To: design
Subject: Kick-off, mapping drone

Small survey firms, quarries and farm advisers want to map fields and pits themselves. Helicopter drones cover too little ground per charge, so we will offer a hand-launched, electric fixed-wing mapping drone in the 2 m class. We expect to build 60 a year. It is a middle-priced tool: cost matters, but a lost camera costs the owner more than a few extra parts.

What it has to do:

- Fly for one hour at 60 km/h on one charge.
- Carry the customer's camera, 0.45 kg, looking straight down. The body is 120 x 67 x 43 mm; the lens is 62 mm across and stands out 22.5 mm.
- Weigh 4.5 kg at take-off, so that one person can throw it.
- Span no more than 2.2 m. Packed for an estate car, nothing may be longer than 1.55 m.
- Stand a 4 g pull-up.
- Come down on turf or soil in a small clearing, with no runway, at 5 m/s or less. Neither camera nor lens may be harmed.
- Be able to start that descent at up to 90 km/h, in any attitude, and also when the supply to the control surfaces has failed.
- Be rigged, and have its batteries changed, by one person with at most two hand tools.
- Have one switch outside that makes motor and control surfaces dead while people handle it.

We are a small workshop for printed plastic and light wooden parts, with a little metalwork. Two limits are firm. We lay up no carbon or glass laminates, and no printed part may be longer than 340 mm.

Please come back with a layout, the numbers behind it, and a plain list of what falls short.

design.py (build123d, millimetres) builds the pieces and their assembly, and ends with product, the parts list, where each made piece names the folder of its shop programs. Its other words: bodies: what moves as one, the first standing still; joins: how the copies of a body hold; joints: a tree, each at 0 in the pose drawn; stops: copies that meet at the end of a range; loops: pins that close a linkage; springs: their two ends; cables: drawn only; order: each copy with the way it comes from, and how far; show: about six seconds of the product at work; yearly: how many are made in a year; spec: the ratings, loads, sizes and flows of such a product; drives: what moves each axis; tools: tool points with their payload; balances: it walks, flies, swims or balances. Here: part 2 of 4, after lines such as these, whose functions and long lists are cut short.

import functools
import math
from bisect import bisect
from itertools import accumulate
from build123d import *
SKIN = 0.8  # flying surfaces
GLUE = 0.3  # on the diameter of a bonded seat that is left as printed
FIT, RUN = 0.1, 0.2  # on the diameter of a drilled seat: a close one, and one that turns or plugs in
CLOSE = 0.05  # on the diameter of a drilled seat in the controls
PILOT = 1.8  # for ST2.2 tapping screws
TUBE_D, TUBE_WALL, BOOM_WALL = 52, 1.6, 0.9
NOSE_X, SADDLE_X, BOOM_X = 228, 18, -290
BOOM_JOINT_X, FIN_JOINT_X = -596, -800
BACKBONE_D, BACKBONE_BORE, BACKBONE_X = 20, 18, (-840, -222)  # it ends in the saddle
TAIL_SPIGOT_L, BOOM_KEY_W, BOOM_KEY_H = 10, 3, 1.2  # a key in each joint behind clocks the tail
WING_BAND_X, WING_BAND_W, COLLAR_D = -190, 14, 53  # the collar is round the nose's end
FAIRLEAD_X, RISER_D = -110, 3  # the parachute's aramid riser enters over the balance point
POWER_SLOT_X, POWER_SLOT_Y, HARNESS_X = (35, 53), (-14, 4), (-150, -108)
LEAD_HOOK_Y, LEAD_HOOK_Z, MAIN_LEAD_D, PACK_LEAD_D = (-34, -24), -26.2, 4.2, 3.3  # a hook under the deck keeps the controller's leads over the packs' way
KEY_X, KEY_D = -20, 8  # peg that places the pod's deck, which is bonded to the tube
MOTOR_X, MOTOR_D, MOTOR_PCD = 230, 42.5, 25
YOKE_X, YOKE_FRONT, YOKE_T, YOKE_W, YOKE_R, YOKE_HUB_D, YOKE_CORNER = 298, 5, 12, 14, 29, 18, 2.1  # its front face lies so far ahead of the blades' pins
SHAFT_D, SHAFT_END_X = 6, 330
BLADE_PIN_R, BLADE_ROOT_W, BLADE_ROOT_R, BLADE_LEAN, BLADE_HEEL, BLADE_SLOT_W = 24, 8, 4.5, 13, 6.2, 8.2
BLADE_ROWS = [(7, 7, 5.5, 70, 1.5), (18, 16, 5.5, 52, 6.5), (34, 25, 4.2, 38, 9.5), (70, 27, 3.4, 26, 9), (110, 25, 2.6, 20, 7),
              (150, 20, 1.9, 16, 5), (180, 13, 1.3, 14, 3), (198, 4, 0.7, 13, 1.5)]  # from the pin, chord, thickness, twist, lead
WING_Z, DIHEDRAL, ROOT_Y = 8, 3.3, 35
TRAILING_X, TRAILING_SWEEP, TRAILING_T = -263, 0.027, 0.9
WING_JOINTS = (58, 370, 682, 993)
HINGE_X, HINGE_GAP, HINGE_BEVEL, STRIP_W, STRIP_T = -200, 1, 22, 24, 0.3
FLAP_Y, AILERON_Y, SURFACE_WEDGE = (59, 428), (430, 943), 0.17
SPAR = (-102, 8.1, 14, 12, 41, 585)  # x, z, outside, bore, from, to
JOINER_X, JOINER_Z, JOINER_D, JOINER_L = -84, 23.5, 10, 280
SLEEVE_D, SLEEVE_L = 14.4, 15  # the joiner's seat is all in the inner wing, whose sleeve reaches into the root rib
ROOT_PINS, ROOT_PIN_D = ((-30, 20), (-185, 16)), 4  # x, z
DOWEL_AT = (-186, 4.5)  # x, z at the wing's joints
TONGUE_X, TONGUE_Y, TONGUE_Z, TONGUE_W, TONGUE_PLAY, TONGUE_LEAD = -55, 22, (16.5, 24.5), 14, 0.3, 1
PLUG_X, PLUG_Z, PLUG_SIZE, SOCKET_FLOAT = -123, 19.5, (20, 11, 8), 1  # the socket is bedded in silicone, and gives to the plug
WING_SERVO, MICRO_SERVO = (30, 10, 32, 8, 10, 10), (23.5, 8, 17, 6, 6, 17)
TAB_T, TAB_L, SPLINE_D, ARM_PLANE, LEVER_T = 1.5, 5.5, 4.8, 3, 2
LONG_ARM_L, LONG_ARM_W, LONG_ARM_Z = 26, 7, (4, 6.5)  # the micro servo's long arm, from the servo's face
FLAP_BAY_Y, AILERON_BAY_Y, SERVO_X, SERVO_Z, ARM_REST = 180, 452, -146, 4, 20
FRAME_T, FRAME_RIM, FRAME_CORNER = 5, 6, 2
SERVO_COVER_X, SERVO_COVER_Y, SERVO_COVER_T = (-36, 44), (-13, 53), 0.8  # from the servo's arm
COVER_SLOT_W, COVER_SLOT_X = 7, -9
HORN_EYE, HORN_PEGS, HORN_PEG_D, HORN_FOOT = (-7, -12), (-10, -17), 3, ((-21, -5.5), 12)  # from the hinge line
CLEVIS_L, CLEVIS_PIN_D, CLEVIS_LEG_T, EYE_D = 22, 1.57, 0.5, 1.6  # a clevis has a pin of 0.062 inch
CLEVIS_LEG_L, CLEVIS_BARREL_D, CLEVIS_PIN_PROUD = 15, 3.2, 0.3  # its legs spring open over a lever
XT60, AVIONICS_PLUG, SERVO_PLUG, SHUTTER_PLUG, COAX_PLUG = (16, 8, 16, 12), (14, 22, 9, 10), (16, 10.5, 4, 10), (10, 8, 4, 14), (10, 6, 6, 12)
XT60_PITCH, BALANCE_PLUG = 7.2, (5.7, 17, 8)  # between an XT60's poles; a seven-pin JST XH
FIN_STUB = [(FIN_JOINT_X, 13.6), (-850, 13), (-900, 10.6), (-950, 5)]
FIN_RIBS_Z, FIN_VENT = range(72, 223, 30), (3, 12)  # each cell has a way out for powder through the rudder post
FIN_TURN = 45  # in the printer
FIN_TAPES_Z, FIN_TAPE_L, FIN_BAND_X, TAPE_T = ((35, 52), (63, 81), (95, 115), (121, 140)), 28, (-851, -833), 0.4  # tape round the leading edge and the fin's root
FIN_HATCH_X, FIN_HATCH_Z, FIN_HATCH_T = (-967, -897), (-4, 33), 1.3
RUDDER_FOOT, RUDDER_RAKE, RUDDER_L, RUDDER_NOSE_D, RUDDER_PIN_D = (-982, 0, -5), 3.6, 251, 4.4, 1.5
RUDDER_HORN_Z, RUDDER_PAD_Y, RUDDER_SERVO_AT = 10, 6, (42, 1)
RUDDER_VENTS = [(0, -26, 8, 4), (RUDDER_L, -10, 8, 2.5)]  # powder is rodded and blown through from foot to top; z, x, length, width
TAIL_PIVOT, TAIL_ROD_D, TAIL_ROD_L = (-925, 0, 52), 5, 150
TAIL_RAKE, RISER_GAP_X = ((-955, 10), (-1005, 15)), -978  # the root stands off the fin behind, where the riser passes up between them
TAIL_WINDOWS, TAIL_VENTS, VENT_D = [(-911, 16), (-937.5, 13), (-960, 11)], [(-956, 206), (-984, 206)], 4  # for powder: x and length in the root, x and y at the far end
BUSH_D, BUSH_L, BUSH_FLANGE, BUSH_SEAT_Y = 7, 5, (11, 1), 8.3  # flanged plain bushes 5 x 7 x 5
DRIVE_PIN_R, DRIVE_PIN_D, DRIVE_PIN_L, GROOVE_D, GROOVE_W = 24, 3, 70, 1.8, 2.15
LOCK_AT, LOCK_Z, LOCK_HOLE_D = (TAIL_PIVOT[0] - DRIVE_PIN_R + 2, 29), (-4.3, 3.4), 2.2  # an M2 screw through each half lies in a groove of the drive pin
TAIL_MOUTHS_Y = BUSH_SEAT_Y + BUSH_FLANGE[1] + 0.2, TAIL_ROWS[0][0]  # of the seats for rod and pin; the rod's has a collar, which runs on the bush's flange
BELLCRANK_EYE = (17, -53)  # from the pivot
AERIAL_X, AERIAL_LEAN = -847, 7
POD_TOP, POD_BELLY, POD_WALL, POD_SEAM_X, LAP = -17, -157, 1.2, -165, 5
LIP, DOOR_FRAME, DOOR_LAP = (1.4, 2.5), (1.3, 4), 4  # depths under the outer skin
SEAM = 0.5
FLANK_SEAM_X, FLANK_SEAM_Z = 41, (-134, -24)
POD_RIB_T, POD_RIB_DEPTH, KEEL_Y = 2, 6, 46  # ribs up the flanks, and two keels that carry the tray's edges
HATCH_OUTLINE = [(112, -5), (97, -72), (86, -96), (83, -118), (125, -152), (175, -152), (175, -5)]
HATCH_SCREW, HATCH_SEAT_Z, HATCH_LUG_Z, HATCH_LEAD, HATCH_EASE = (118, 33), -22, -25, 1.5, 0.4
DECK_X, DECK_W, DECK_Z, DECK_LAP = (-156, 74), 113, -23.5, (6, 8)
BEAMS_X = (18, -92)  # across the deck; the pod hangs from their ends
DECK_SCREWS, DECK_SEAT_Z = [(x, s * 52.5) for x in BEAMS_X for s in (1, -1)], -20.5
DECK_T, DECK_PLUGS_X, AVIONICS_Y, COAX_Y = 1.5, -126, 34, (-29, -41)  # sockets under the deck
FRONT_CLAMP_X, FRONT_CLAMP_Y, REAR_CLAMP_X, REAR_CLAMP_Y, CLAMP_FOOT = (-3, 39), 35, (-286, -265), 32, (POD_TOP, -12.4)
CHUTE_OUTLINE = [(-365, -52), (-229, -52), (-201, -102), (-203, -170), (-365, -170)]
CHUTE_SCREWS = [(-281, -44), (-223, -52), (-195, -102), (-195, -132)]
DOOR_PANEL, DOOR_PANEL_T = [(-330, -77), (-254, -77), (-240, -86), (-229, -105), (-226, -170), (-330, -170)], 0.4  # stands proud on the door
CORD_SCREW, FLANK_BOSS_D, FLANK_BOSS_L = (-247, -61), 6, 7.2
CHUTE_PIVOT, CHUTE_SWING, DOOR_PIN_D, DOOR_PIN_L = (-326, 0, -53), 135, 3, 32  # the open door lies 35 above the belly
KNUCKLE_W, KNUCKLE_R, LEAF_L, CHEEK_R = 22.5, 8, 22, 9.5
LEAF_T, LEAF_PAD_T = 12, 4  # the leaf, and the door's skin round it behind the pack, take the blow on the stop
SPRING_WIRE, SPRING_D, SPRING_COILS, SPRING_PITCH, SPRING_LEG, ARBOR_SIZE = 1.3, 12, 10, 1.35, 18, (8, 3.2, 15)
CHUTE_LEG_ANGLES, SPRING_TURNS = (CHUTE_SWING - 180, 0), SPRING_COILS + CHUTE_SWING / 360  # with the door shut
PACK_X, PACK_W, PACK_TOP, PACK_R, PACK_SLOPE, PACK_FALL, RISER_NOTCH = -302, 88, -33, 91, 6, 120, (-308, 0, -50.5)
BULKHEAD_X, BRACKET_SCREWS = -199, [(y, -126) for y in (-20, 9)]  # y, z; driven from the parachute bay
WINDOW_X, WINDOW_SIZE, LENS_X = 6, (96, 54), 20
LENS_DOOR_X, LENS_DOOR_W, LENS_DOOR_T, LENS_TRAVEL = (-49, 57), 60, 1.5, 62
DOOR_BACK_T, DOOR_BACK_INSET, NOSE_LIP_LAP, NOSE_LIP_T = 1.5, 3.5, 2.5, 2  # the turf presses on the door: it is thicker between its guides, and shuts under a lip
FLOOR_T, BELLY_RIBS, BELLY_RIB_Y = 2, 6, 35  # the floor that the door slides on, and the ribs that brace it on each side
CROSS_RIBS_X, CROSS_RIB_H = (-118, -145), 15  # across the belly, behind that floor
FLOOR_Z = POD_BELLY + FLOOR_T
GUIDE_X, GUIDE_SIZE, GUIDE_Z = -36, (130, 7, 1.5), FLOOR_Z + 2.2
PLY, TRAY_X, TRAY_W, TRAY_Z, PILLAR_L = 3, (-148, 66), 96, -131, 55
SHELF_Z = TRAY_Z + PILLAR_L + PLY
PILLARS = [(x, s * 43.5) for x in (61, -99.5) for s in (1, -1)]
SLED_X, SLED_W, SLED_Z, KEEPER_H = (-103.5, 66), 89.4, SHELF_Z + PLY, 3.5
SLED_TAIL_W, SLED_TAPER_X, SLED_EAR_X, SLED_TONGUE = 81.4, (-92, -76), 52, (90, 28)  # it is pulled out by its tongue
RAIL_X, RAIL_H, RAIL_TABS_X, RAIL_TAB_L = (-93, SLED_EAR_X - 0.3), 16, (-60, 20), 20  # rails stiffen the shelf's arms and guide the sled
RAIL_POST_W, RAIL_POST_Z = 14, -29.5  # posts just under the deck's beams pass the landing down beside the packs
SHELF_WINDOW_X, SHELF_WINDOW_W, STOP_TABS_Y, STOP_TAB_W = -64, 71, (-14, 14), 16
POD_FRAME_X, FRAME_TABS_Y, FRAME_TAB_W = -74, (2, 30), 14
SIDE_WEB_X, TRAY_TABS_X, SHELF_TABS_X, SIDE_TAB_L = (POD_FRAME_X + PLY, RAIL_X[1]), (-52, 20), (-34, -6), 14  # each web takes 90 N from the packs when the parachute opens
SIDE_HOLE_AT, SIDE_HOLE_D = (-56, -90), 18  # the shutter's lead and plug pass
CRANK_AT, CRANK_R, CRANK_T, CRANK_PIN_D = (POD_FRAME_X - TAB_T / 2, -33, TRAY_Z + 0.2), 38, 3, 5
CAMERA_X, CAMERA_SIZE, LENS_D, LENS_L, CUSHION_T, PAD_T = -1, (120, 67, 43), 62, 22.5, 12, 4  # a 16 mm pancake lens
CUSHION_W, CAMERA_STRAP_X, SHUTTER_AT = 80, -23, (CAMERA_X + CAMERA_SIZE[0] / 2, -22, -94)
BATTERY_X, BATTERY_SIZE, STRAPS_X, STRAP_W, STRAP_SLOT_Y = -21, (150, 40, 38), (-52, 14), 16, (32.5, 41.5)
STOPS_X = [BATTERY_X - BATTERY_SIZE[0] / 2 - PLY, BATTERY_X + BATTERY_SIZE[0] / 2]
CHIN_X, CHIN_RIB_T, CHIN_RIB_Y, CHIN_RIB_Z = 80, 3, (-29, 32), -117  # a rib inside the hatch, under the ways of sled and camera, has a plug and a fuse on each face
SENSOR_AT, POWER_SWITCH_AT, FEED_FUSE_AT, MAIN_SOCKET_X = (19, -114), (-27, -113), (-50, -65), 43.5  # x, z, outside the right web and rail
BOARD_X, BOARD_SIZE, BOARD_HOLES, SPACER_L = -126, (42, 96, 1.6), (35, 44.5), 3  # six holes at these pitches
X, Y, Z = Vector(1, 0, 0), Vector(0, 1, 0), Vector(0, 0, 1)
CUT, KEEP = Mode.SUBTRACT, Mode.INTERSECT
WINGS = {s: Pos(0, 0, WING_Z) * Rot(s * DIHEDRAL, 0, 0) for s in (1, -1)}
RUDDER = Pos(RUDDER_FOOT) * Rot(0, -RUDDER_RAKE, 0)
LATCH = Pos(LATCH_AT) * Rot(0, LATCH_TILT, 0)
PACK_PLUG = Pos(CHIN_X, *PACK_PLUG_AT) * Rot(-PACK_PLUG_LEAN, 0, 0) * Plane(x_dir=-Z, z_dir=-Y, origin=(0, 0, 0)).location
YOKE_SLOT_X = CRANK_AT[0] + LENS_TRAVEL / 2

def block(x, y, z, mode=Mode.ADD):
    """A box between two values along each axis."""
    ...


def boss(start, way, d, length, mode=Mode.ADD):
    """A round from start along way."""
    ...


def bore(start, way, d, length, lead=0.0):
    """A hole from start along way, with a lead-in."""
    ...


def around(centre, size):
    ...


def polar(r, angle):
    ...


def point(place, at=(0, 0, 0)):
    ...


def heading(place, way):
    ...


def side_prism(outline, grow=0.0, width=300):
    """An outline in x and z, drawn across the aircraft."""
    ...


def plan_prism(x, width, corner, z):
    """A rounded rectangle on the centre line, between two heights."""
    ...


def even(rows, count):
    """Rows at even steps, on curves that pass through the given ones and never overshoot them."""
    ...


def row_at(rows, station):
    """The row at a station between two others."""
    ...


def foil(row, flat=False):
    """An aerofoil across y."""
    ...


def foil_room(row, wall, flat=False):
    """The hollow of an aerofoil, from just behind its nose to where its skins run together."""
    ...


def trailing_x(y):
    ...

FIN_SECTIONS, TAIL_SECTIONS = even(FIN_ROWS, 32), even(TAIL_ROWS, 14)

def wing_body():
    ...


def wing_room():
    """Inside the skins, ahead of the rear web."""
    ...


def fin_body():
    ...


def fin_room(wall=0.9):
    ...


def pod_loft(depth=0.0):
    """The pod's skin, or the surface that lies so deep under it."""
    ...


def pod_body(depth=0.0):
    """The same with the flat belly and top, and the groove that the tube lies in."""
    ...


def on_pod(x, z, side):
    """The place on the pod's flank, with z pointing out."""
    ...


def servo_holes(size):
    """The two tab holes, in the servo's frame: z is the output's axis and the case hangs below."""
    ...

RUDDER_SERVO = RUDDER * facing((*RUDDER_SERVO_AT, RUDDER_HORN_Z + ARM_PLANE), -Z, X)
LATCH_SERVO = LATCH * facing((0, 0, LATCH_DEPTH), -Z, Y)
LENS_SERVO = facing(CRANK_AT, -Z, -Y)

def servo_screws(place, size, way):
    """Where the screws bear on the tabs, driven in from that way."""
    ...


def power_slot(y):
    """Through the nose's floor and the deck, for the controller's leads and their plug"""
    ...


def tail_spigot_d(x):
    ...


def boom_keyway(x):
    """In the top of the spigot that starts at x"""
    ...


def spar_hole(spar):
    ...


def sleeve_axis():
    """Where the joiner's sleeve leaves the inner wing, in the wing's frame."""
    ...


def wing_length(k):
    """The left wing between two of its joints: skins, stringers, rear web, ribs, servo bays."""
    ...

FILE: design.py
@functools.cache
def make_left_root_rib():
    """In the airframe's frame; its inner face is upright."""
    wing = WINGS[1]
    with BuildPart() as room:
        add(wing * wing_room())
        block((-300, 0), (ROOT_Y + 3, 70), (0, 50), KEEP)
        boss(point(wing, sleeve_axis() + Y * 5), heading(wing, -Y), SLEEVE_D + 3, 30, CUT)
        boss(point(wing, (SPAR[0], ROOT_Y, SPAR[1])), heading(wing, Y), SPAR[2] + 4.5, 40, CUT)
        boss(point(wing, (DOWEL_AT[0], ROOT_Y, DOWEL_AT[1])), heading(wing, Y), 11, 40, CUT)
        boss((ROOT_PINS[0][0], ROOT_Y, ROOT_PINS[0][1]), Y, 7.5, 12, CUT)
        block(around(PLUG_X, PLUG_SIZE[0] + 2.4), (ROOT_Y, ROOT_Y + 9), around(PLUG_Z, PLUG_SIZE[2] + 2.4), CUT)
    with BuildPart() as tongue:  # for the wing screw
        with BuildSketch(Plane.XY.offset(TONGUE_Z[0])), Locations((TONGUE_X, TONGUE_Y)):
            Circle(TONGUE_W / 2)
            Rectangle(TONGUE_W, ROOT_Y - TONGUE_Y, align=(Align.CENTER, Align.MIN))
        extrude(amount=TONGUE_Z[1] - TONGUE_Z[0])
        chamfer(tongue.edges().filter_by(GeomType.CIRCLE), TONGUE_LEAD)
        bore((TONGUE_X, TONGUE_Y, 0), Z, 6, 40)
    with BuildPart() as rib:
        add(wing * wing_body())
        with Locations(wing):  # the tube's band runs on to the seam
            block(around(WING_BAND_X, WING_BAND_W), (ROOT_Y - 1, 70), around(0, 2 * TAPE_T))
        block((-300, 0), (ROOT_Y, 70), (0, 50), KEEP)
        with Locations(wing):
            block((-300, 0), (WING_JOINTS[0], 100), (-10, 40), CUT)
        add(room.part, mode=CUT)
        add(wing * spar_hole(SPAR), mode=CUT)
        bore(point(wing, (DOWEL_AT[0], WING_JOINTS[0], DOWEL_AT[1])), heading(wing, -Y), 3 + GLUE, 8.5)
        bore(point(wing, sleeve_axis()), heading(wing, -Y), SLEEVE_D + GLUE, SLEEVE_L + 0.3, 0.4)
        bore((JOINER_X, ROOT_Y, JOINER_Z), Y, JOINER_D + 1, 12, 0.5)  # the joiner passes clear
        for x, z in ROOT_PINS:
            bore((x, ROOT_Y, z), Y, ROOT_PIN_D + GLUE, 10)
        block(around(PLUG_X, PLUG_SIZE[0] + GLUE), (ROOT_Y, ROOT_Y + PLUG_SIZE[1] + 1), around(PLUG_Z, PLUG_SIZE[2] + GLUE), CUT)
        add(tongue.part)
    return rib.part


def control_surface(span, horn_y):
    """A wedge of trailing-edge stock, with two holes for its horn."""
    front = HINGE_X - HINGE_GAP / 2
    with BuildPart() as surface:
        for y in span:
            back = trailing_x(y)
            with BuildSketch(Plane.XZ.offset(-y)):
                Polygon((back, 0), (front, 0), (front, TRAILING_T + SURFACE_WEDGE * (front - back)), (back, TRAILING_T), align=None)
        loft(ruled=True)
        for x in HORN_PEGS:
            bore((HINGE_X + x, horn_y, 0), Z, HORN_PEG_D + GLUE, 15)
    return surface.part


def make_left_flap():
    return control_surface(FLAP_Y, FLAP_BAY_Y)


def make_left_aileron():
    return control_surface(AILERON_Y, AILERON_BAY_Y)


def hinge_strip(span, horn_y):
    """Aramid tape under the hinge line; the horn's pegs place it, and the horn's foot holds it down where the pushrod pulls."""
    with BuildPart() as strip:
        with BuildSketch():
            with Locations((0, sum(span) / 2 - horn_y)):
                Rectangle(STRIP_W, span[1] - span[0] - 4)
            RectangleRounded(-HORN_FOOT[0][0] + 1, HORN_FOOT[1] + 2, 2, align=(Align.MAX, Align.CENTER))
            with Locations(*[(x, 0) for x in HORN_PEGS]):
                Circle((HORN_PEG_D + GLUE) / 2, mode=CUT)
        extrude(amount=STRIP_T)
    return strip.part


def make_flap_hinge():
    return hinge_strip(FLAP_Y, FLAP_BAY_Y)


def make_aileron_hinge():
    return hinge_strip(AILERON_Y, AILERON_BAY_Y)


def frame_holes():
    return [(s * (WING_SERVO[0] + TAB_L) / 2, WING_SERVO[4]) for s in (1, -1)]


def make_servo_frame():
    """A U that takes a wing servo; it opens toward -y."""
    length, _, height, *_ = WING_SERVO
    deep, whole = height + FRAME_CORNER, height + FRAME_CORNER + 4
    with BuildPart() as frame:
        with BuildSketch():
            with Locations((0, whole / 2)):
                RectangleRounded(length + 2 * FRAME_RIM, whole, 1.5)
            RectangleRounded(length + 0.6, 2 * deep, FRAME_CORNER, mode=CUT)
            with Locations(*frame_holes()):
                Circle(1, mode=CUT)  # M2
        extrude(amount=FRAME_T)
    return frame.part


def cover_form(t):
    """The two blisters of a servo cover, over the servo and over its arm, grown by t; z points away from the wing."""
    with BuildPart() as form:
        with BuildSketch(Plane.XY.offset(-1)):
            with Locations((-7, 20)):
                RectangleRounded(48 + t, 48 + t, 6)
        with BuildSketch(Plane.XY.offset(2 + t)):
            with Locations((-7, 20)):
                RectangleRounded(36 + t, 36 + t, 4)
        loft(ruled=True)
        for z, length, width in ((-1.5, 26, 7.8), (3, 23, 7), (7, 16.5, 5.6), (9.4 + t, 9, 3.6)):
            with BuildSketch(Plane.XY.offset(z)):
                with Locations((-3, 0)):
                    Ellipse(length + t, width + t)
        loft()
    return form.part


def make_right_servo_cover():
    with BuildPart() as cover:
        block(SERVO_COVER_X, SERVO_COVER_Y, (0, SERVO_COVER_T))
        add(cover_form(SERVO_COVER_T))
        add(cover_form(0), mode=CUT)
        split(bisect_by=Plane.XY)
        with BuildSketch():  # way out for the pushrod
            with Locations((COVER_SLOT_X - 30, 0)):
                SlotOverall(60, COVER_SLOT_W)
        extrude(amount=15, mode=CUT)
    return cover.part


def mirrored(left):
    with BuildPart() as right:
        mirror(left, about=Plane.XZ)
    return right.part


def make_left_servo_cover():
    return mirrored(make_right_servo_cover())


def make_right_root_rib():
    return mirrored(make_left_root_rib())


def make_right_inner_wing():
    return mirrored(wing_length(0))


def make_right_middle_wing():
    return mirrored(wing_length(1))


def make_right_outer_wing():
    return mirrored(wing_length(2))


def make_right_flap():
    return mirrored(make_left_flap())


def make_right_aileron():
    return mirrored(make_left_aileron())


def make_horn():
    """Its origin lies on the hinge line; it hangs under z = 0."""
    x, z = HORN_EYE
    with BuildPart() as horn:
        add(plan_prism(*HORN_FOOT, 2, (-1.8, 0)))
        with BuildSketch(Plane.XZ):
            Polygon((x + 1.5, -1), (-18, -1), (x - 2.3, z), (x + 2.3, z), align=None)
            with Locations(HORN_EYE):
                Circle(2.4)
                Circle(EYE_D / 2, mode=CUT)
        extrude(amount=LEVER_T / 2, both=True)
        for peg in HORN_PEGS:
            boss((peg, 0, 0), Z, HORN_PEG_D, 5)
        chamfer(horn.edges().group_by(Axis.Z)[-1], 0.3)
    return horn.part


# Tail


def fin_hatch_prism(grow=0.0):
    return side_prism([(FIN_HATCH_X[i], FIN_HATCH_Z[k]) for i, k in ((0, 0), (1, 0), (1, 1), (0, 1))], grow, 20).moved(Pos(0, -12))


def rudder_pins():
    """Each hinge pin's start along the hinge line, and its length."""
    return (-8, 20), (RUDDER_L - 10, 20)


@functools.cache
def fin_blade():
    """The fin with the boom's end, before it is hollowed."""
    with BuildPart() as blade:
        with BuildSketch():
            with BuildLine():
                Spline(*FIN_STUB)
                Polyline(FIN_STUB[-1], (FIN_STUB[-1][0], 0), (FIN_JOINT_X, 0), FIN_STUB[0])
            make_face()
        revolve(axis=Axis.X)
        add(fin_body())
    return blade.part


def fin_tape(span):
    """A patch round the leading edge; it is part of the fin"""
    rows = [row_at(FIN_SECTIONS, z) for z in span]
    with BuildPart() as patch:
        add(Solid.make_loft([Plane.XZ * foil((z, leading + TAPE_T, trailing, thick + 2 * TAPE_T)) for z, leading, trailing, thick in rows]))
        add(side_prism([(-800, span[0] - 1), *((leading - FIN_TAPE_L, z + k) for (z, leading, *_), k in zip(rows, (-1, 1))), (-800, span[1] + 1)]), mode=KEEP)
    return patch.part


def fin_rib(z):
    """With two long windows, through which powder falls and air blows"""
    _, leading, _, thick = row_at(FIN_SECTIONS, z)
    front, rear = leading - 7, RUDDER_FOOT[0] - (z - RUDDER_FOOT[2]) * math.tan(math.radians(RUDDER_RAKE)) + 4
    with BuildPart() as rib:
        with BuildSketch(Plane.XY.offset(z)), Locations(((front + rear) / 2, 0)):
            Rectangle(250, 40)
            with GridLocations((front - rear) / 2, 0, 2, 1):
                SlotOverall((front - rear) / 2 - 5, thick / 3 + 0.5, mode=CUT)
        extrude(amount=0.5, both=True)
    return rib.part


def make_fin():
    """Its chord lies on the diagonal of the powder bed."""
    pivot = Vector(TAIL_PIVOT)
    with BuildPart() as room:
        add(fin_room())
        with Locations(RUDDER):
            block((-100, 4.2), (-20, 20), (-30, 300), CUT)
        for z in FIN_RIBS_Z:
            add(fin_rib(z), mode=CUT)
        block((BACKBONE_X[0] - 12, -800), (-20, 20), (-20, 30), CUT)
        for seat in servo_screws(RUDDER_SERVO, MICRO_SERVO, -Y):
            boss(seat.position + Y * TAB_T, Y, 5, 10, CUT)
        for s in (1, -1):
            boss(pivot + Y * s * (LEVER_T / 2 + 0.4), s * Y, BUSH_FLANGE[0] + 2, 10, CUT)
    with BuildPart() as fin:
        add(fin_blade())
        for span in FIN_TAPES_Z:
            add(fin_tape(span))
        boss((FIN_BAND_X[0], 0, 0), X, 2 * (FIN_STUB[0][1] + 0.2), FIN_BAND_X[1] - FIN_BAND_X[0])
        boss((FIN_JOINT_X, 0, 0), X, tail_spigot_d(FIN_JOINT_X), TAIL_SPIGOT_L)
        chamfer(fin.faces().sort_by(Axis.X)[-1].edges(), 0.4)
        boom_keyway(FIN_JOINT_X)
        for s in (1, -1):  # spot faces for the bushes' flanges
            bore(pivot + Y * s * BUSH_SEAT_Y, s * Y, BUSH_FLANGE[0] + 0.6, 2)
        boss((AERIAL_X, 0, -15), Z, 9, 5)
        with Locations(RUDDER):
            block((-100, 0.6), (-20, 20), (0, RUDDER_L), CUT)
            block((0, 6), around(0, LEVER_T + 0.8), (0, 66), CUT)  # the bellcrank goes in here
            for z in FIN_RIBS_Z:  # an air lance reaches each cell to its leading edge
                block((0, 6), around(0, FIN_VENT[0]), around(z + 15, FIN_VENT[1]), CUT)
        hinge = heading(RUDDER, Z)
        bore(RUDDER_FOOT, hinge, RUDDER_NOSE_D + 1, RUDDER_L)
        bore(point(RUDDER, Z * -15), hinge, RUDDER_PIN_D + FIT, RUDDER_L + 50)
        add(room.part, mode=CUT)
        bore((FIN_JOINT_X + TAIL_SPIGOT_L, 0, 0), -X, BACKBONE_D + GLUE, FIN_JOINT_X + TAIL_SPIGOT_L - BACKBONE_X[0], 0.4)
        bore((BACKBONE_X[0], 0, 0), -X, 16.4, 55)
        bore((AERIAL_X, 0, -15), Z, 4 + GLUE, 10)
        bore((AERIAL_X + 3, 0, 0), Z, 3, 16)  # for the wire up the leading edge
        bore(pivot - Y * 15, Y, BUSH_D, 30)
        with BuildSketch(Plane.XZ):  # the drive pin's arc
            with Locations((pivot.X, pivot.Z)):
                SlotArc(Edge.make_circle(DRIVE_PIN_R, start_angle=162, end_angle=198), DRIVE_PIN_D + 1.2)
        extrude(amount=15, both=True, mode=CUT)
        add(fin_hatch_prism(), mode=CUT)
        for seat in servo_screws(RUDDER_SERVO, MICRO_SERVO, -Y):
            bore(seat.position + Y * TAB_T, Y, PILOT, 5.7)
        with Locations(RUDDER):
            block(around(RUDDER_SERVO_AT[0], 15), (2, 20), around(RUDDER_HORN_Z, LEVER_T + 1.6), CUT)  # for the servo's arm
    with BuildPart() as turned:
        add(fin.part, rotation=(0, 0, FIN_TURN))
    return turned.part


def make_fin_hatch():
    with BuildPart() as hatch:
        add(fin_blade())
        add(fin_hatch_prism(-0.1), mode=KEEP)
        add(fin_room(FIN_HATCH_T), mode=CUT)
    return hatch.part


def make_rudder():
    """Built where it stands."""
    hinge = heading(RUDDER, Z)
    with BuildPart() as room:
        add(fin_room())
        with Locations(RUDDER):
            block((-100, -5.5), (-20, 20), (RUDDER_HORN_Z + 8, RUDDER_L - 16), KEEP)
    with BuildPart() as rudder:
        with BuildSketch(Plane(RUDDER * Pos(0, 0, 0.4))):
            Circle(RUDDER_NOSE_D / 2)
            Polygon((-0.5, 1), (-12, 20), (-90, 20), (-90, -20), (-12, -20), (-0.5, -1), align=None)
        extrude(amount=RUDDER_L - 0.8)
        add(fin_body(), mode=KEEP)
        add(room.part, mode=CUT)
        with Locations(RUDDER):
            block(HORN_FOOT[0], (0, RUDDER_PAD_Y), around(RUDDER_HORN_Z, HORN_FOOT[1]))  # seat of the horn
        bore(point(RUDDER, (-10, -10, RUDDER_HORN_Z)), Y, HORN_PEG_D + GLUE, 20)
        bore(point(RUDDER, (HORN_PEGS[1], RUDDER_PAD_Y, RUDDER_HORN_Z)), -Y, HORN_PEG_D + GLUE, 5.5)
        for z, x, length, width in RUDDER_VENTS:
            with BuildSketch(Plane(RUDDER * Pos(x, 0, z))):
                SlotOverall(length, width)
            extrude(amount=20, both=True, mode=CUT)
        for start, length in rudder_pins():
            bore(point(RUDDER, Z * (start - 1)), hinge, RUDDER_PIN_D + RUN, length + 2)
    return rudder.part


def tail_pins():
    """Pivot rod and drive pin: x from the pivot, diameter, length."""
    return (0, TAIL_ROD_D, TAIL_ROD_L), (-DRIVE_PIN_R, DRIVE_PIN_D, DRIVE_PIN_L)


def tail_rake(wall=0.0):
    """All that lies inboard of the root's raked rear part, or of its wall."""
    (front, near), (rear, far) = TAIL_RAKE
    with BuildPart() as rake:
        with BuildSketch():
            Polygon((front, 0), (front, near + wall), (rear, far + wall), (rear, 0), align=None)
        extrude(amount=10, both=True)
    return rake.part


def make_tailplane():
    """One half; turned over, it is the other."""
    collar, root = TAIL_MOUTHS_Y
    with BuildPart() as room:
        add(Solid.make_loft([foil_room(row, SKIN) for row in TAIL_SECTIONS if row[0] < 215]))
        block((-1050, -850), (0, root + 2), (-10, 10), CUT)
        add(tail_rake(2), mode=CUT)
        for x, d, length in tail_pins():
            block(around(TAIL_PIVOT[0] + x, d + 2.4), (0, length / 2 + 4), (-10, 10), CUT)
        boss((*LOCK_AT, -10), Z, 8, 20, CUT)
    with BuildPart() as tailplane:
        add(Solid.make_loft([foil(row) for row in TAIL_SECTIONS]))
        add(tail_rake(), mode=CUT)
        add(room.part, mode=CUT)
        boss((TAIL_PIVOT[0], collar, 0), Y, 8, root - collar)
        for (x, d, length), mouth in zip(tail_pins(), TAIL_MOUTHS_Y):
            bore((TAIL_PIVOT[0] + x, mouth, 0), Y, d + CLOSE, length / 2 - mouth + 0.5, 0.4)
        bore((*LOCK_AT, -10), Z, LOCK_HOLE_D, 20)
        bore((*LOCK_AT, LOCK_Z[0] + 2.5), -Z, 3, 5)
        bore((*LOCK_AT, LOCK_Z[1]), Z, 4.4, 5)
        with BuildSketch(Plane.XZ.offset(-root)):
            for x, length in TAIL_WINDOWS:
                with Locations((x, 0)):
                    SlotOverall(length, VENT_D)
        extrude(amount=-5, mode=CUT)
        for spot in TAIL_VENTS:  # taped over once the powder is blown through
            bore((*spot, 0), -Z, VENT_D, 5)
    return tailplane.part


def make_drive_pin():
    """Along z, about its middle; each half's screw lies in one of its grooves"""
    with BuildPart() as drive:
        add(Pos(0, 0, -DRIVE_PIN_L / 2) * pin(DRIVE_PIN_D, DRIVE_PIN_L))
        with BuildSketch(Plane.XZ), Locations(*[(GROOVE_D / 2, s * LOCK_AT[1]) for s in (1, -1)]):
            Rectangle(DRIVE_PIN_D, GROOVE_W, align=(Align.MIN, Align.CENTER))
        revolve(axis=Axis.Z, mode=CUT)
    return drive.part


def bellcrank_holes():
    return ((0, 0), TAIL_ROD_D + CLOSE), ((-DRIVE_PIN_R, 0), DRIVE_PIN_D + CLOSE), (BELLCRANK_EYE, EYE_D)


def make_bellcrank():
    """Flat, from its pivot; it lies dry on rod and pin, between the fin's two bosses"""
    with BuildPart() as crank:
        with BuildSketch():
            Circle(6.5)
            for end, width in (((-DRIVE_PIN_R, 0), 7), (BELLCRANK_EYE, 6)):
                SlotCenterPoint(Vector(end) / 2, end, width)
            for at, d in bellcrank_holes():
                with Locations(at):
                    Circle(d / 2, mode=CUT)
        extrude(amount=LEVER_T)
    return crank.part


# Pod


@functools.cache
def pod_shell():
    with BuildPart() as shell:
        add(pod_body())
        add(pod_body(POD_WALL), mode=CUT)
    return shell.part


def within_pod(shape, depth=POD_WALL / 2):
    """A boss or ledge, trimmed inside the skin."""
    with BuildPart() as trimmed:
        add(shape)
        add(pod_body(depth), mode=KEEP)
    return trimmed.part


def lap_joint(outline):
    """A lip that stands LAP into the outline, just under the skin of the piece there."""
    with BuildPart() as lip:
        add(within_pod(side_prism(outline, 4), POD_WALL / 2))
        add(side_prism(outline, SEAM / 2), mode=CUT)
        add(within_pod(side_prism(outline, 1), LIP[0]))
        add(side_prism(outline, -LAP), mode=CUT)
        add(pod_body(LIP[1]), mode=CUT)
    return lip.part


def deck_prism(grow, z):
    return plan_prism((DECK_X[0] - grow, DECK_X[1] + grow), DECK_W + 2 * grow, 12 + grow, z)


def deck_opening():
    return plan_prism((DECK_X[0] + DECK_LAP[0], DECK_X[1] - DECK_LAP[0]), DECK_W - 2 * DECK_LAP[1], 5, (-36, 0))


def lens_door_outline(rear, grow, z):
    """Round in front, nearly square behind."""
    half = LENS_DOOR_W / 2 + grow
    with BuildPart() as plate:
        with BuildSketch(Plane.XY.offset(z[0])):
            with Locations((LENS_DOOR_X[1] - 40, 0)):
                Ellipse(40 + grow, half)
            with Locations((rear, 0)):
                RectangleRounded(LENS_DOOR_X[1] - 32 - rear, 2 * half, 8 + grow, align=(Align.MIN, Align.CENTER))
        extrude(amount=z[1] - z[0])
    return plate.part


REAR_OUTLINE = [(POD_SEAM_X, 10), (-400, 10), (-400, -180), (POD_SEAM_X, -180)]


def flank_strips(stations, width, z, depth):
    """Slices across both flanks, from outside to that depth."""
    with BuildPart() as strips:
        for x in stations:
            for s in (1, -1):
                block(around(x, width), (s * KEEL_Y, s * 90), z)
        add(pod_body(depth), mode=CUT)
    return strips.part


def belly_ribs():
    """From beside the door's guides, through the keels, to the flanks; the end ones run on as the flanks' ribs"""
    top, pitch = TRAY_Z - PLY, (FLANK_SEAM_X - BEAMS_X[1]) / (BELLY_RIBS - 1)
    with BuildPart() as ribs:
        with BuildSketch(*[Plane.YZ.offset(BEAMS_X[1] + i * pitch) for i in range(BELLY_RIBS)]):
            Polygon((BELLY_RIB_Y, GUIDE_Z), (BELLY_RIB_Y, POD_BELLY), (90, POD_BELLY), (90, top), (KEEL_Y - POD_RIB_T, top), align=None)
        extrude(amount=POD_RIB_T / 2, both=True)
        mirror(about=Plane.XZ)
    return ribs.part

def make_pod_front():
    back = LENS_DOOR_X[0] - LENS_TRAVEL
    with BuildPart() as nose_lip:
        add(lens_door_outline(back, 4.5, (GUIDE_Z, GUIDE_Z + NOSE_LIP_T)))
        split(bisect_by=Plane.YZ.offset(LENS_DOOR_X[1] - NOSE_LIP_LAP))
    with BuildPart() as fittings:
        add(deck_prism(2, (DECK_Z - 2.5, 0)))
        for x, y in DECK_SCREWS:
            boss((x, y, DECK_Z), -Z, 8, 7.5)
        for x, y in PILLARS:
            boss((x, y, TRAY_Z - PLY), -Z, 8, 30)
        add(lens_door_outline(back - 3, 4.5, (POD_BELLY, GUIDE_Z)))
        for s in (1, -1):
            block((PILLARS[2][0], PILLARS[0][0]), around(s * KEEL_Y, POD_RIB_T), (POD_BELLY, TRAY_Z - PLY))
            block((PILLARS[2][0], PILLARS[0][0]), (s * LENS_DOOR_W / 2, s * KEEL_Y), (POD_BELLY, GUIDE_Z))  # the belly is thick where it lands
        add(belly_ribs())
        for x in CROSS_RIBS_X:
            block(around(x, POD_RIB_T), (-90, 90), (POD_BELLY, POD_BELLY + CROSS_RIB_H))
        block(around(CHIN_X, CHIN_RIB_T), CHIN_RIB_Y, (POD_BELLY, CHIN_RIB_Z))
        with Locations(PACK_PLUG):  # the rib ends in a tongue between the two plugs
            block((-20, XT60[3] - 2), around(0, CHIN_RIB_T), around(0, XT60[2] + 8), CUT)
            block((0, XT60[3] + 2), around(0, CHIN_RIB_T), around(0, XT60[2] - 0.6))
        add(flank_strips((BEAMS_X[1], FLANK_SEAM_X), POD_RIB_T, (POD_BELLY, POD_TOP), POD_RIB_DEPTH))
    with BuildPart() as pod:
        add(pod_shell())
        add(side_prism(REAR_OUTLINE), mode=CUT)
        add(side_prism(HATCH_OUTLINE), mode=CUT)
        add(within_pod(fittings.part))
        add(lap_joint(REAR_OUTLINE))
        add(lap_joint(HATCH_OUTLINE))
        x, y = HATCH_SCREW
        for s in (1, -1):  # lugs for the nose hatch
            add(Pos(x, s * y, HATCH_LUG_Z) * side_prism([(-22, -5), (4 + HATCH_LEAD, -5), (4 + HATCH_LEAD, -HATCH_LEAD), (4, 0), (-22, 0)], width=8))
            block((x - 22, x - 13), around(s * y, 8), (HATCH_LUG_Z, -19))
            bore((x, s * y, HATCH_LUG_Z), -Z, 4, 8)
        add(flank_strips([FLANK_SEAM_X], SEAM, FLANK_SEAM_Z, POD_WALL / 2), mode=CUT)
        add(deck_prism(0.4, (DECK_Z, 0)), mode=CUT)
        add(deck_opening(), mode=CUT)
        for x, y in DECK_SCREWS:
            bore((x, y, DECK_Z), -Z, 4, 6.2)
        for x, y in PILLARS:
            bore((x, y, TRAY_Z - PLY), -Z, 4, 5.5)
        add(lens_door_outline(back, 0.5, (FLOOR_Z, GUIDE_Z + 3)), mode=CUT)
        add(nose_lip.part)
        with BuildSketch(Plane.XY.offset(POD_BELLY - 1)):
            with Locations((WINDOW_X, 0)):
                Ellipse(*(v / 2 for v in WINDOW_SIZE))
        extrude(amount=4, mode=CUT)
    return pod.part


def make_pod_hatch():
    x, y = HATCH_SCREW
    with BuildPart() as pads:
        for s in (1, -1):
            boss((x + 0.5, s * y, HATCH_LUG_Z), Z, 8, 15)
        chamfer(pads.edges().filter_by(GeomType.CIRCLE), 0.6)
    with BuildPart() as hatch:
        add(pod_shell())
        add(side_prism(HATCH_OUTLINE, -SEAM), mode=KEEP)
        add(within_pod(pads.part))
        bore((0, 0, 0), X, TUBE_D + 2 * HATCH_EASE, NOSE_X)
        for s in (1, -1):
            bore((x, s * y, HATCH_LUG_Z), Z, 3.4, 15)
            bore((x, s * y, HATCH_SEAT_Z), Z, 6.2, 15)
    return hatch.part


def make_pod_deck():
    """The pod's lid; its groove is bonded to the tube, and the pod is screwed to it"""
    clamp_x, hook, roof = sum(FRONT_CLAMP_X) / 2, around(MAIN_SOCKET_X, XT60_PITCH + MAIN_LEAD_D + 0.6), POD_TOP - DECK_T
    with BuildPart() as room:
        add(pod_body(DECK_T))
        for x in BEAMS_X:
            block(around(x, 12), (-70, 70), (-29, 0), CUT)
    with BuildPart() as deck:
        add(deck_prism(0, (DECK_Z, 0)))
        add(plan_prism((DECK_X[0] + DECK_LAP[0] + 0.3, DECK_X[1] - DECK_LAP[0] - 0.3), DECK_W - 2 * DECK_LAP[1] - 0.6, 5, (-30, 0)))
        add(pod_body(), mode=KEEP)
        add(room.part & Pos(0, 0, -1) * plan_prism((DECK_X[0] + 5, DECK_X[1] - 5), DECK_W - 2 * DECK_LAP[1] + 0.5, 5, (-35, 0)), mode=CUT)
        for x, y in DECK_SCREWS:
            bore((x, y, DECK_Z), Z, 3.4, 10)
            bore((x, y, DECK_SEAT_Z), Z, 6.2, 10)
        for s in (1, -1):
            bore((clamp_x, s * FRONT_CLAMP_Y, POD_TOP), -Z, 5, 10)
        add(power_slot((POWER_SLOT_Y[0] - 5, POWER_SLOT_Y[1])), mode=CUT)
        block((hook[0] - 2, hook[1] + 1.5), LEAD_HOOK_Y, (LEAD_HOOK_Z - 1.4, roof))
        block(hook, LEAD_HOOK_Y, (LEAD_HOOK_Z, roof), CUT)
        block((hook[0], hook[1] + 2), LEAD_HOOK_Y, (roof - MAIN_LEAD_D + 0.4, roof), CUT)  # the leads are squeezed in here
        add(plan_prism((HARNESS_X[0] + 3, HARNESS_X[1]), 24, 6, (-35, 0)), mode=CUT)
        boss((KEY_X, 0, -27), Z, KEY_D, 5)
        chamfer(deck.edges().filter_by(GeomType.CIRCLE).sort_by_distance((KEY_X, 0, -22))[0], 0.8)
    return deck.part


def hinge_cheeks(r, half):
    """Two rounds about the parachute door's pivot, from that far off the middle outward."""
    with BuildPart() as cheeks:
        for s in (1, -1):
            boss(Vector(CHUTE_PIVOT) + Y * s * half, s * Y, 2 * r, 30)
    return cheeks.part


def leg_place(angle):
    """At the parachute door's pivot, with x at that angle; angles rise from forward to up."""
    return Pos(CHUTE_PIVOT) * Rot(0, -angle, 0)


def screw_seat(place, hole, deep):
    """A spot face and a hole for a tapping screw in the pod's flank."""
    out = heading(place, Z)
    bore(place.position - out * 0.15, out, 4.6, 2)
    bore(place.position, -out, hole, deep)


def flank_boss(place, start):
    """Behind a tapping screw in the pod's flank, from that depth."""
    boss(point(place, Z * -start), heading(place, -Z), FLANK_BOSS_D, FLANK_BOSS_L - start)


def make_pod_rear():
    pivot, clamp_x, gap = Vector(CHUTE_PIVOT), sum(REAR_CLAMP_X) / 2, KNUCKLE_W / 2 + SEAM
    stop_z, seat = pivot.Z + KNUCKLE_R, SPRING_D / 2 - 0.1
    with BuildPart() as opening:
        add(side_prism(CHUTE_OUTLINE))
        block((-400, pivot.X), (-40, 40), (-100, stop_z))  # the open door's leaf lies against this step
        add(hinge_cheeks(CHEEK_R, gap), mode=CUT)
    with BuildPart() as fittings:
        add(hinge_cheeks(CHEEK_R, gap))
        block((-345, pivot.X), (-40, 40), (stop_z, stop_z + 3))
        with Locations(leg_place(CHUTE_LEG_ANGLES[1])):  # seats the spring's leg
            block((KNUCKLE_R + 1, SPRING_LEG + 1), (-40, 40), (seat, seat + 4))
    with BuildPart() as pod:
        add(pod_shell())
        add(side_prism(REAR_OUTLINE), mode=KEEP)
        add(opening.part, mode=CUT)
        add(within_pod(fittings.part))
        bore(pivot - Y * gap, Y, 2 * (KNUCKLE_R + SEAM), 2 * gap)
        bore(pivot - Y * 30, Y, DOOR_PIN_D + FIT, 60)
        for s in (1, -1):
            boss((clamp_x, s * REAR_CLAMP_Y, POD_TOP), -Z, 8, 8)
            bore((clamp_x, s * REAR_CLAMP_Y, POD_TOP), -Z, 4, 6.5)
            for x, z in CHUTE_SCREWS:
                screw_seat(on_pod(x, z, s), 2.4, 2)
        bore(point(LATCH, Z * -3), heading(LATCH, Z), 9, 8)
        bore(Vector(RISER_NOTCH) + Y * 15, Y, RISER_D + 2, 30)  # open to the door's seam, so that the riser falls free
    return pod.part


def make_door_frame():
    """The strip that the parachute door shuts on"""
    length, thick, _, axis, *_ = MICRO_SERVO
    with BuildPart() as frame:
        add(within_pod(side_prism(CHUTE_OUTLINE, 14), DOOR_FRAME[0]))
        add(side_prism(CHUTE_OUTLINE, -DOOR_LAP), mode=CUT)
        add(pod_body(DOOR_FRAME[1]), mode=CUT)
        block((-400, -295), (-90, 90), (-180, 0), CUT)
        for place in (on_pod(x, z, s) for x, z in CHUTE_SCREWS for s in (1, -1)):
            flank_boss(place, 2.5)
            bore(place.position, heading(place, -Z), PILOT, 8)
        with Locations(LATCH):
            block((-thick / 2 - 1, 10), (axis - length - TAB_L - 1, axis + TAB_L + 1), (-3, 12), CUT)  # for the latch servo
    return frame.part


def make_parachute_door():
    pivot, half, slot, coil = Vector(CHUTE_PIVOT), KNUCKLE_W / 2, ARBOR_SIZE[2] + 1, SPRING_D / 2 + 0.5
    leaf = leg_place(CHUTE_LEG_ANGLES[0])
    with BuildPart() as pad:
        block((pivot.X - KNUCKLE_R, PACK_X - 1), (-40, 40), (-100, pivot.Z + KNUCKLE_R))
        add(pod_loft(LEAF_PAD_T), mode=CUT)
    with BuildPart() as door:
        add(pod_shell())
        add(within_pod(pad.part))
        add(side_prism(CHUTE_OUTLINE, -SEAM), mode=KEEP)
        add((pod_loft(-DOOR_PANEL_T) & side_prism(DOOR_PANEL)) - pod_loft(POD_WALL / 2))
        bore(pivot - Y * 40, Y, 2 * (CHEEK_R + SEAM), 80)
        with Locations(leaf):
            block((-20, 0), (-40, 40), (-20, CHEEK_R / 2), CUT)
        boss(pivot - Y * half, Y, 2 * KNUCKLE_R, KNUCKLE_W)
        add(leaf * side_prism([(0, -KNUCKLE_R), (LEAF_L, -KNUCKLE_R), (LEAF_L + 4, -4.5), (LEAF_L, -1), (0, LEAF_T - KNUCKLE_R)], width=KNUCKLE_W))
        bore(pivot - Y * slot / 2, Y, 2 * coil, slot)  # room for the spring and its legs
        with Locations(leaf):
            block((-KNUCKLE_R - 1, 0), around(0, slot), (1, 12), CUT)
            block((0, SPRING_LEG + 1.5), around(0, slot), (0.1 - SPRING_D / 2, 12), CUT)
        with Locations(leg_place(CHUTE_LEG_ANGLES[1] + CHUTE_SWING)):
            block((0, 10), (-slot / 2, 2 * SPRING_WIRE - slot / 2), (-6, KNUCKLE_R + 1), CUT)
        bore(pivot - Y * 15, Y, DOOR_PIN_D + RUN, 30)
        for place in (on_pod(*CORD_SCREW, s) for s in (1, -1)):  # screws that hold the pull cord
            flank_boss(place, 0.6)
            screw_seat(place, PILOT, 8)
    return door.part


def make_bulkhead():
    """The parachute bay's front wall, flat"""
    rim = section(pod_loft(DOOR_FRAME[1]), Plane.YZ.offset(BULKHEAD_X)).face().outer_wire()
    with BuildPart() as bulkhead:
        with BuildSketch():
            add(Plane.YZ.offset(BULKHEAD_X).to_local_coords(Face(rim)))
            with Locations((0, -31)):
                Rectangle(200, 40, align=(Align.CENTER, Align.MIN), mode=CUT)
            with Locations((-24, -70), (24, -70)):
                Circle(14, mode=CUT)
            with Locations(*[tuple(point(on_pod(x, z, s), Z * -5))[1:] for x, z in CHUTE_SCREWS[2:] for s in (1, -1)]):
                Circle(5, mode=CUT)  # for the frame's bosses
            with Locations(*BRACKET_SCREWS):
                Circle(1.2, mode=CUT)
        extrude(amount=PLY)
    return bulkhead.part


def make_latch_bracket():
    """Two posts on the bulkhead, for the latch servo"""
    seats = servo_screws(LATCH_SERVO, MICRO_SERVO, heading(LATCH, X))
    back, wall = heading(LATCH, -X), BULKHEAD_X + PLY
    ys, z = sorted(seat.position.Y for seat in seats), seats[0].position.Z + 4
    with BuildPart() as bracket:
        block((wall, wall + 2), (ys[0] - 4, ys[1] + 4), (z - 4, z + 15))
        for spot in BRACKET_SCREWS:
            boss((wall, *spot), X, 5.5, 7.5)
            bore((wall, *spot), X, PILOT, 7.5)
        for seat in seats:
            boss(seat.position + back * TAB_T, back, 5.2, 20)
            bore(seat.position + back * TAB_T, back, PILOT, 7)
        block((wall - 20, wall), (-50, 50), (-160, -100), CUT)
    return bracket.part


def make_lens_crank():
    """From the face of its servo, along x; a channel keys it to the servo's long arm"""
    top, seat = -LONG_ARM_Z[0] - 0.5, -LONG_ARM_Z[1]
    with BuildPart() as crank:
        with BuildSketch(Plane.XY.offset(top)):
            SlotCenterPoint((CRANK_R / 2, 0), (0, 0), LONG_ARM_W + 4.4)
        extrude(amount=seat - CRANK_T - top)
        block((-10, LONG_ARM_L + 1), around(0, LONG_ARM_W + 0.4), (seat, 0), CUT)
        boss((CRANK_R, 0, seat), -Z, CRANK_PIN_D, CRANK_AT[2] + seat - FLOOR_Z - 3)
        chamfer(crank.edges().group_by(Axis.Z)[0], 0.4)
        bore((0, 0, 0), -Z, 2.4, 12)
    return crank.part


def make_lens_door():
    top = FLOOR_Z + 0.05 + LENS_DOOR_T
    with BuildPart() as door:
        add(lens_door_outline(LENS_DOOR_X[0], 0, (top - LENS_DOOR_T, top)))
        add(lens_door_outline(LENS_DOOR_X[0], -DOOR_BACK_INSET, (top, top + DOOR_BACK_T)))
        block(around(YOKE_SLOT_X, CRANK_PIN_D + 4.5), (-17, 11), (FLOOR_Z + 1, FLOOR_Z + 8))  # cross slot for the crank's pin
        block(around(YOKE_SLOT_X, CRANK_PIN_D + 0.5), (-15, 9), (FLOOR_Z + 2, FLOOR_Z + 8), CUT)
    return door.part


def make_door_guide():
    with BuildPart() as guide:
        with BuildSketch():
            RectangleRounded(*GUIDE_SIZE[:2], 1.5)
        extrude(amount=GUIDE_SIZE[2])
    return guide.part


def deck_board(tabs_x):
    """The outline that tray and shelf share, with the pillars' holes, the slots for the frame's tabs, and notches there for those of the side webs."""
    with BuildSketch() as board:
        with Locations((sum(TRAY_X) / 2, 0)):
            RectangleRounded(TRAY_X[1] - TRAY_X[0], TRAY_W, 4)
        with Locations(*PILLARS):
            Circle(1.7, mode=CUT)
        with Locations(*[(POD_FRAME_X + PLY / 2, y) for y in FRAME_TABS_Y]):
            Rectangle(PLY + 0.2, FRAME_TAB_W + 0.2, mode=CUT)
        with Locations(*[(x, s * TRAY_W / 2) for x in tabs_x for s in (1, -1)]):
            Rectangle(SIDE_TAB_L + 0.2, 2 * PLY, mode=CUT)
    return board.sketch


def make_tray():
    """Carries camera, autopilot and radios"""
    with BuildPart() as tray:
        with BuildSketch():
            add(deck_board(TRAY_TABS_X))
            with Locations((LENS_X, 0)):
                Circle(LENS_D / 2 + 2, mode=CUT)
            with Locations(CRANK_AT[:2]):
                Circle(6, mode=CUT)
            with Locations(*[(CAMERA_STRAP_X, s * (CUSHION_W + PLY) / 2) for s in (1, -1)]):
                Rectangle(STRAP_W + 1, PLY, mode=CUT)
        extrude(amount=PLY)
    return tray.part


def board_holes():
    return [(BOARD_X + i * BOARD_HOLES[0] / 2, k * BOARD_HOLES[1]) for i in (1, -1) for k in (1, 0, -1)]


def make_shelf():
    """Carries the sled and the servo board; the camera leaves between its arms"""
    with BuildPart() as shelf:
        with BuildSketch():
            add(deck_board(SHELF_TABS_X))
            with Locations(*board_holes()):
                Circle(1.2, mode=CUT)
            with Locations((SHELF_WINDOW_X, 0)):
                RectangleRounded(200, SHELF_WINDOW_W, 2, align=(Align.MIN, Align.CENTER), mode=CUT)
            with Locations(*[(x, s * TRAY_W / 2) for x in RAIL_TABS_X for s in (1, -1)]):
                Rectangle(RAIL_TAB_L + 0.2, 2 * PLY, mode=CUT)
            for x, length, width in ((BOARD_X, 24, 70), (-88, 14, 60)):
                with Locations((x, 0)):
                    RectangleRounded(length, width, 5, mode=CUT)  # lightening
        extrude(amount=PLY)
    return shelf.part


def make_shelf_rail():
    """Flat; stands on an arm of the shelf"""
    with BuildPart() as rail:
        with BuildSketch():
            with Locations((sum(RAIL_X) / 2, 0)):
                RectangleRounded(RAIL_X[1] - RAIL_X[0], RAIL_H, 1, align=(Align.CENTER, Align.MIN))
            with Locations(*[(x, 0) for x in RAIL_TABS_X]):
                Rectangle(RAIL_TAB_L, 2 * PLY)
            with Locations(*[(max(x, RAIL_X[0] + RAIL_POST_W / 2), 0) for x in BEAMS_X]):
                Rectangle(RAIL_POST_W, RAIL_POST_Z - SHELF_Z, align=(Align.CENTER, Align.MIN))
        extrude(amount=PLY)
    return rail.part


def make_side_web():
    """Flat: y is the airframe's z. Bonded to tray and frame, its upper tabs dry in the shelf, it braces the packs fore and aft"""
    with BuildPart() as web:
        with BuildSketch():
            with Locations((sum(SIDE_WEB_X) / 2, TRAY_Z + PILLAR_L / 2)):
                Rectangle(SIDE_WEB_X[1] - SIDE_WEB_X[0], PILLAR_L)
            with Locations(*[(x, TRAY_Z) for x in TRAY_TABS_X], *[(x, TRAY_Z + PILLAR_L) for x in SHELF_TABS_X]):
                Rectangle(SIDE_TAB_L, 2 * PLY)
            with Locations(SIDE_HOLE_AT):
                Circle(SIDE_HOLE_D / 2, mode=CUT)
        extrude(amount=PLY)
    return web.part


def make_sled():
    """Slides in through the nose hatch with both packs, between the rails and under two keepers; thumb screws hold its ears"""
    (rear, front), (tip, tongue) = SLED_X, SLED_TONGUE
    side = [(rear, SLED_TAIL_W / 2 - 1), (rear + 2, SLED_TAIL_W / 2), (SLED_TAPER_X[0], SLED_TAIL_W / 2), (SLED_TAPER_X[1], SLED_W / 2), (front - 5, SLED_W / 2)]
    with BuildPart() as sled:
        with BuildSketch():
            Polygon(*[(x, -y) for x, y in side], *side[::-1], align=None)
            with Locations((SLED_EAR_X, 0)):
                RectangleRounded(front - SLED_EAR_X, TRAY_W, 3, align=(Align.MIN, Align.CENTER))
                RectangleRounded(tip - SLED_EAR_X, tongue, 3, align=(Align.MIN, Align.CENTER))
            with Locations((tip - tongue / 2, 0)):
                Circle(8, mode=CUT)  # for a finger
            with Locations(*PILLARS[:2]):
                Circle(1.7, mode=CUT)
            with Locations(*[(x, s * sum(STRAP_SLOT_Y) / 2) for x in STRAPS_X for s in (1, -1)]):
                Rectangle(STRAP_W + 1, STRAP_SLOT_Y[1] - STRAP_SLOT_Y[0], mode=CUT)
            with Locations(*[(x + PLY / 2, y) for x in STOPS_X for y in STOP_TABS_Y]):
                Rectangle(PLY + 0.2, STOP_TAB_W + 0.2, mode=CUT)
            for x, length in ((-77, 26), (34, 18)):
                with Locations((x, 0)):
                    RectangleRounded(length, 56, 5, mode=CUT)  # lightening
        extrude(amount=PLY)
    return sled.part


def make_pack_stop():
    """Flat; stands on the sled at each end of the packs"""
    with BuildPart() as stop:
        with BuildSketch():
            RectangleRounded(56, 6, 1, align=(Align.CENTER, Align.MIN))
            with Locations(*[(y, 0) for y in STOP_TABS_Y]):
                Rectangle(STOP_TAB_W, 2 * PLY)
        extrude(amount=PLY)
    return stop.part


def make_pod_frame():
    """Flat: x is the airframe's y, y is its z"""
    length, _, height, axis, *_ = MICRO_SERVO
    with BuildPart() as frame:
        with BuildSketch():
            with Locations((0, TRAY_Z + PILLAR_L / 2)):
                Rectangle(TRAY_W, PILLAR_L)
                with Locations(*[(y, 0) for y in FRAME_TABS_Y]):
                    Rectangle(FRAME_TAB_W, PILLAR_L + 2 * PLY)
            with Locations((CRANK_AT[1] - axis + length / 2, CRANK_AT[2])):
                Rectangle(length + 0.4, 2 * height + 1, mode=CUT)
            with Locations(*[tuple(point(LENS_SERVO, hole))[1:] for hole in servo_holes(MICRO_SERVO)]):
                Circle(1.1, mode=CUT)
            with Locations((18, TRAY_Z + PILLAR_L / 2)):
                RectangleRounded(44, 34, 6, mode=CUT)  # lightening
        extrude(amount=PLY)
    return frame.part


def cushion(opening):
    """A layer of the camera's foam bed"""
    with BuildPart() as layer:
        with BuildSketch():
            RectangleRounded(CAMERA_SIZE[0] + 12, CUSHION_W, 6)
            add(opening, mode=CUT)
        extrude(amount=CUSHION_T)
    return layer.part


def make_camera_bed():
    return cushion(Pos(LENS_X - CAMERA_X, 0) * Circle(LENS_D / 2 + 1))


def make_camera_collar():
    return cushion(RectangleRounded(*CAMERA_SIZE[:2], 4))


def make_foam_pad():
    """Under the autopilot"""
    with BuildPart() as pad:
        with BuildSketch():
            RectangleRounded(42, 62, 3)
        extrude(amount=PAD_T)
    return pad.part


def make_servo_board():
    """The bare board of the servos' supply"""
    with BuildPart() as board:
        with BuildSketch():
            Rectangle(*BOARD_SIZE[:2])
            with GridLocations(*BOARD_HOLES, 2, 3):
                Circle(1.1, mode=CUT)
        extrude(amount=BOARD_SIZE[2])
    return board.part


# Bought units


def make_motor_stator():
    """Along z from the mounting face: four M3 on a 25 circle."""
    with BuildPart() as stator:
        with BuildSketch():
            Circle(18)
            with PolarLocations(17, 4, 45):
                Circle(8.5, mode=CUT)
            with PolarLocations(MOTOR_PCD / 2, 4):
                Circle(1.5, mode=CUT)
        extrude(amount=5)
        boss((0, 0, 0), Z, 14, 41)
        with BuildSketch(Plane.XY.offset(10)):
            Circle(17.5)
            with PolarLocations(14, 12):
                Rectangle(8, 1.2, mode=CUT)
        extrude(amount=29)
        bore((0, 0, 0), Z, 5.1, 41)
    return stator.part


def make_motor_can():
    with BuildPart() as can:
        boss((0, 0, 7), Z, MOTOR_D, 34)
        bore((0, 0, 7), Z, 36, 34)
    return can.part


def make_motor_bell():
    with BuildPart() as bell:
        with BuildSketch(Plane.XZ):
            Polygon((18, 41), (MOTOR_D / 2, 41), (MOTOR_D / 2, 45), (17, 50), (0, 50), (0, 1), (2.5, 1), (2.5, 41.1), (6, 41.1), (6, 46), (16, 46), align=None)
        revolve(axis=Axis.Z)
        with Locations((0, 0, 50)), PolarLocations(13.6, 5):
            Hole(3.9, 8)
    return bell.part


def make_propeller_adapter():
    seat = YOKE_X + YOKE_FRONT - YOKE_T - MOTOR_X
    with BuildPart() as adapter:
        boss((0, 0, 50), Z, 19, 4)
        boss((0, 0, 54), Z, 15, seat - 54)
        boss((0, 0, seat), Z, SHAFT_D, SHAFT_END_X - MOTOR_X - seat)
        chamfer(adapter.edges().group_by(Axis.Z)[-1], 0.8)
        for x, y in (polar(7.3, 45 + 90 * k) for k in range(4)):  # the heads of its own four screws
            bore((x, y, 54), Z, 4.6, seat - 54)
            boss((x, y, 54), Z, 3.8, 2)
            bore((x, y, 55), Z, 1.7, 1)
    return adapter.part


def make_blade():
    """From its pin, along z; x is forward. The root is 8 wide on a 3 pin."""
    # The sections have no camber, and are set at the angle of no lift
    sections = [Pos(lead, 0) * Rot(0, 0, twist - 90) * (Plane.XZ * foil((s, chord / 2, -chord / 2, thick))) for s, chord, thick, twist, lead in even(BLADE_ROWS, 16)]
    with BuildPart() as blade:
        add(Solid.make_loft(sections))
        with BuildSketch(Plane.XZ):
            Circle(BLADE_ROOT_R)
            Rectangle(2 * BLADE_ROOT_R, 10, rotation=-BLADE_LEAN, align=(Align.CENTER, Align.MIN))
        extrude(amount=BLADE_ROOT_W / 2, both=True)
        with BuildSketch(Plane.XZ):  # the square corner with which such blades are sold, against swinging forward
            Polygon((0, 0), (0.5, -BLADE_HEEL), (4, -BLADE_HEEL), (4.4, 0), align=None)
        extrude(amount=BLADE_SLOT_W / 2 - YOKE_CORNER, both=True)
        bore((0, -10, 0), Y, 3.1, 20)
    return blade.part


def servo_case(size):
    length, thick, height, axis, tabs, _ = size
    with BuildPart() as case:
        block((axis - length, axis), around(0, thick), (-height, 0))
        fillet(case.edges().filter_by(Axis.Z), 1)
        block((axis - length - TAB_L, axis + TAB_L), around(0, TAB_T), around(-tabs, 6))
        for hole in servo_holes(size):
            bore(Vector(hole) - Y, Y, 2.3, 2)
        bore((0, 0, 0), -Z, SPLINE_D + 0.1, 3)
    return case.part


def make_servo_output():
    """The servo's spline, tapped M2."""
    with BuildPart() as output:
        boss((0, 0, -2.9), Z, SPLINE_D, 6.9)
        bore((0, 0, 4), -Z, 2, 5.5)
    return output.part


def servo_arm(size):
    with BuildPart() as arm:
        with BuildSketch(Plane.XY.offset(ARM_PLANE - LEVER_T / 2)):
            Circle(3.6)
            SlotCenterPoint((size[5] / 2, 0), (0, 0), 4.4)
            Circle(SPLINE_D / 2, mode=CUT)
            with Locations((size[5], 0)):
                Circle(EYE_D / 2, mode=CUT)
        extrude(amount=LEVER_T)
    return arm.part


def make_long_arm():
    """Splined, along x; the servo's centre screw holds it."""
    with BuildPart() as arm:
        with BuildSketch(Plane.XY.offset(LONG_ARM_Z[0])):
            SlotCenterPoint(((LONG_ARM_L - LONG_ARM_W / 2) / 2, 0), (0, 0), LONG_ARM_W)
        extrude(amount=LONG_ARM_Z[1] - LONG_ARM_Z[0])
        boss((0, 0, 0.5), Z, LONG_ARM_W, LONG_ARM_Z[0] - 0.5)
        bore((0, 0, 0), Z, SPLINE_D, LONG_ARM_Z[0])
        bore((0, 0, 0), Z, 2.2, 10)
    return arm.part


def make_clevis():
    """Two sprung legs on an M2 barrel along x; the pin, along z, is riveted in one leg and snaps into the other."""
    gap = LEVER_T + 0.3
    half = gap / 2 + CLEVIS_LEG_T
    with BuildPart() as clevis:
        with BuildSketch():
            Circle(1.9)
            Rectangle(CLEVIS_LEG_L + 1, 2 * half, align=(Align.MIN, Align.CENTER))
        extrude(amount=half, both=True)
        boss((CLEVIS_LEG_L, 0, 0), X, CLEVIS_BARREL_D, CLEVIS_L - CLEVIS_LEG_L)
        block((-3, CLEVIS_LEG_L), (-3, 3), around(0, gap), CUT)
        bore((CLEVIS_L, 0, 0), -X, 2, CLEVIS_L - CLEVIS_LEG_L)
        bore((0, 0, 0), Z, EYE_D + FIT, half)
        boss((0, 0, -half), Z, CLEVIS_PIN_D, 2 * half + CLEVIS_PIN_PROUD)
        boss((0, 0, -half), -Z, 2.4, 0.4)
    return clevis.part


def tube(d, inside, length, lead=0.0):
    with BuildPart() as stock:
        boss((0, 0, 0), Z, d, length)
        if lead:
            chamfer(stock.edges().filter_by(GeomType.CIRCLE), lead)
        bore((0, 0, 0), Z, inside, length)
    return stock.part
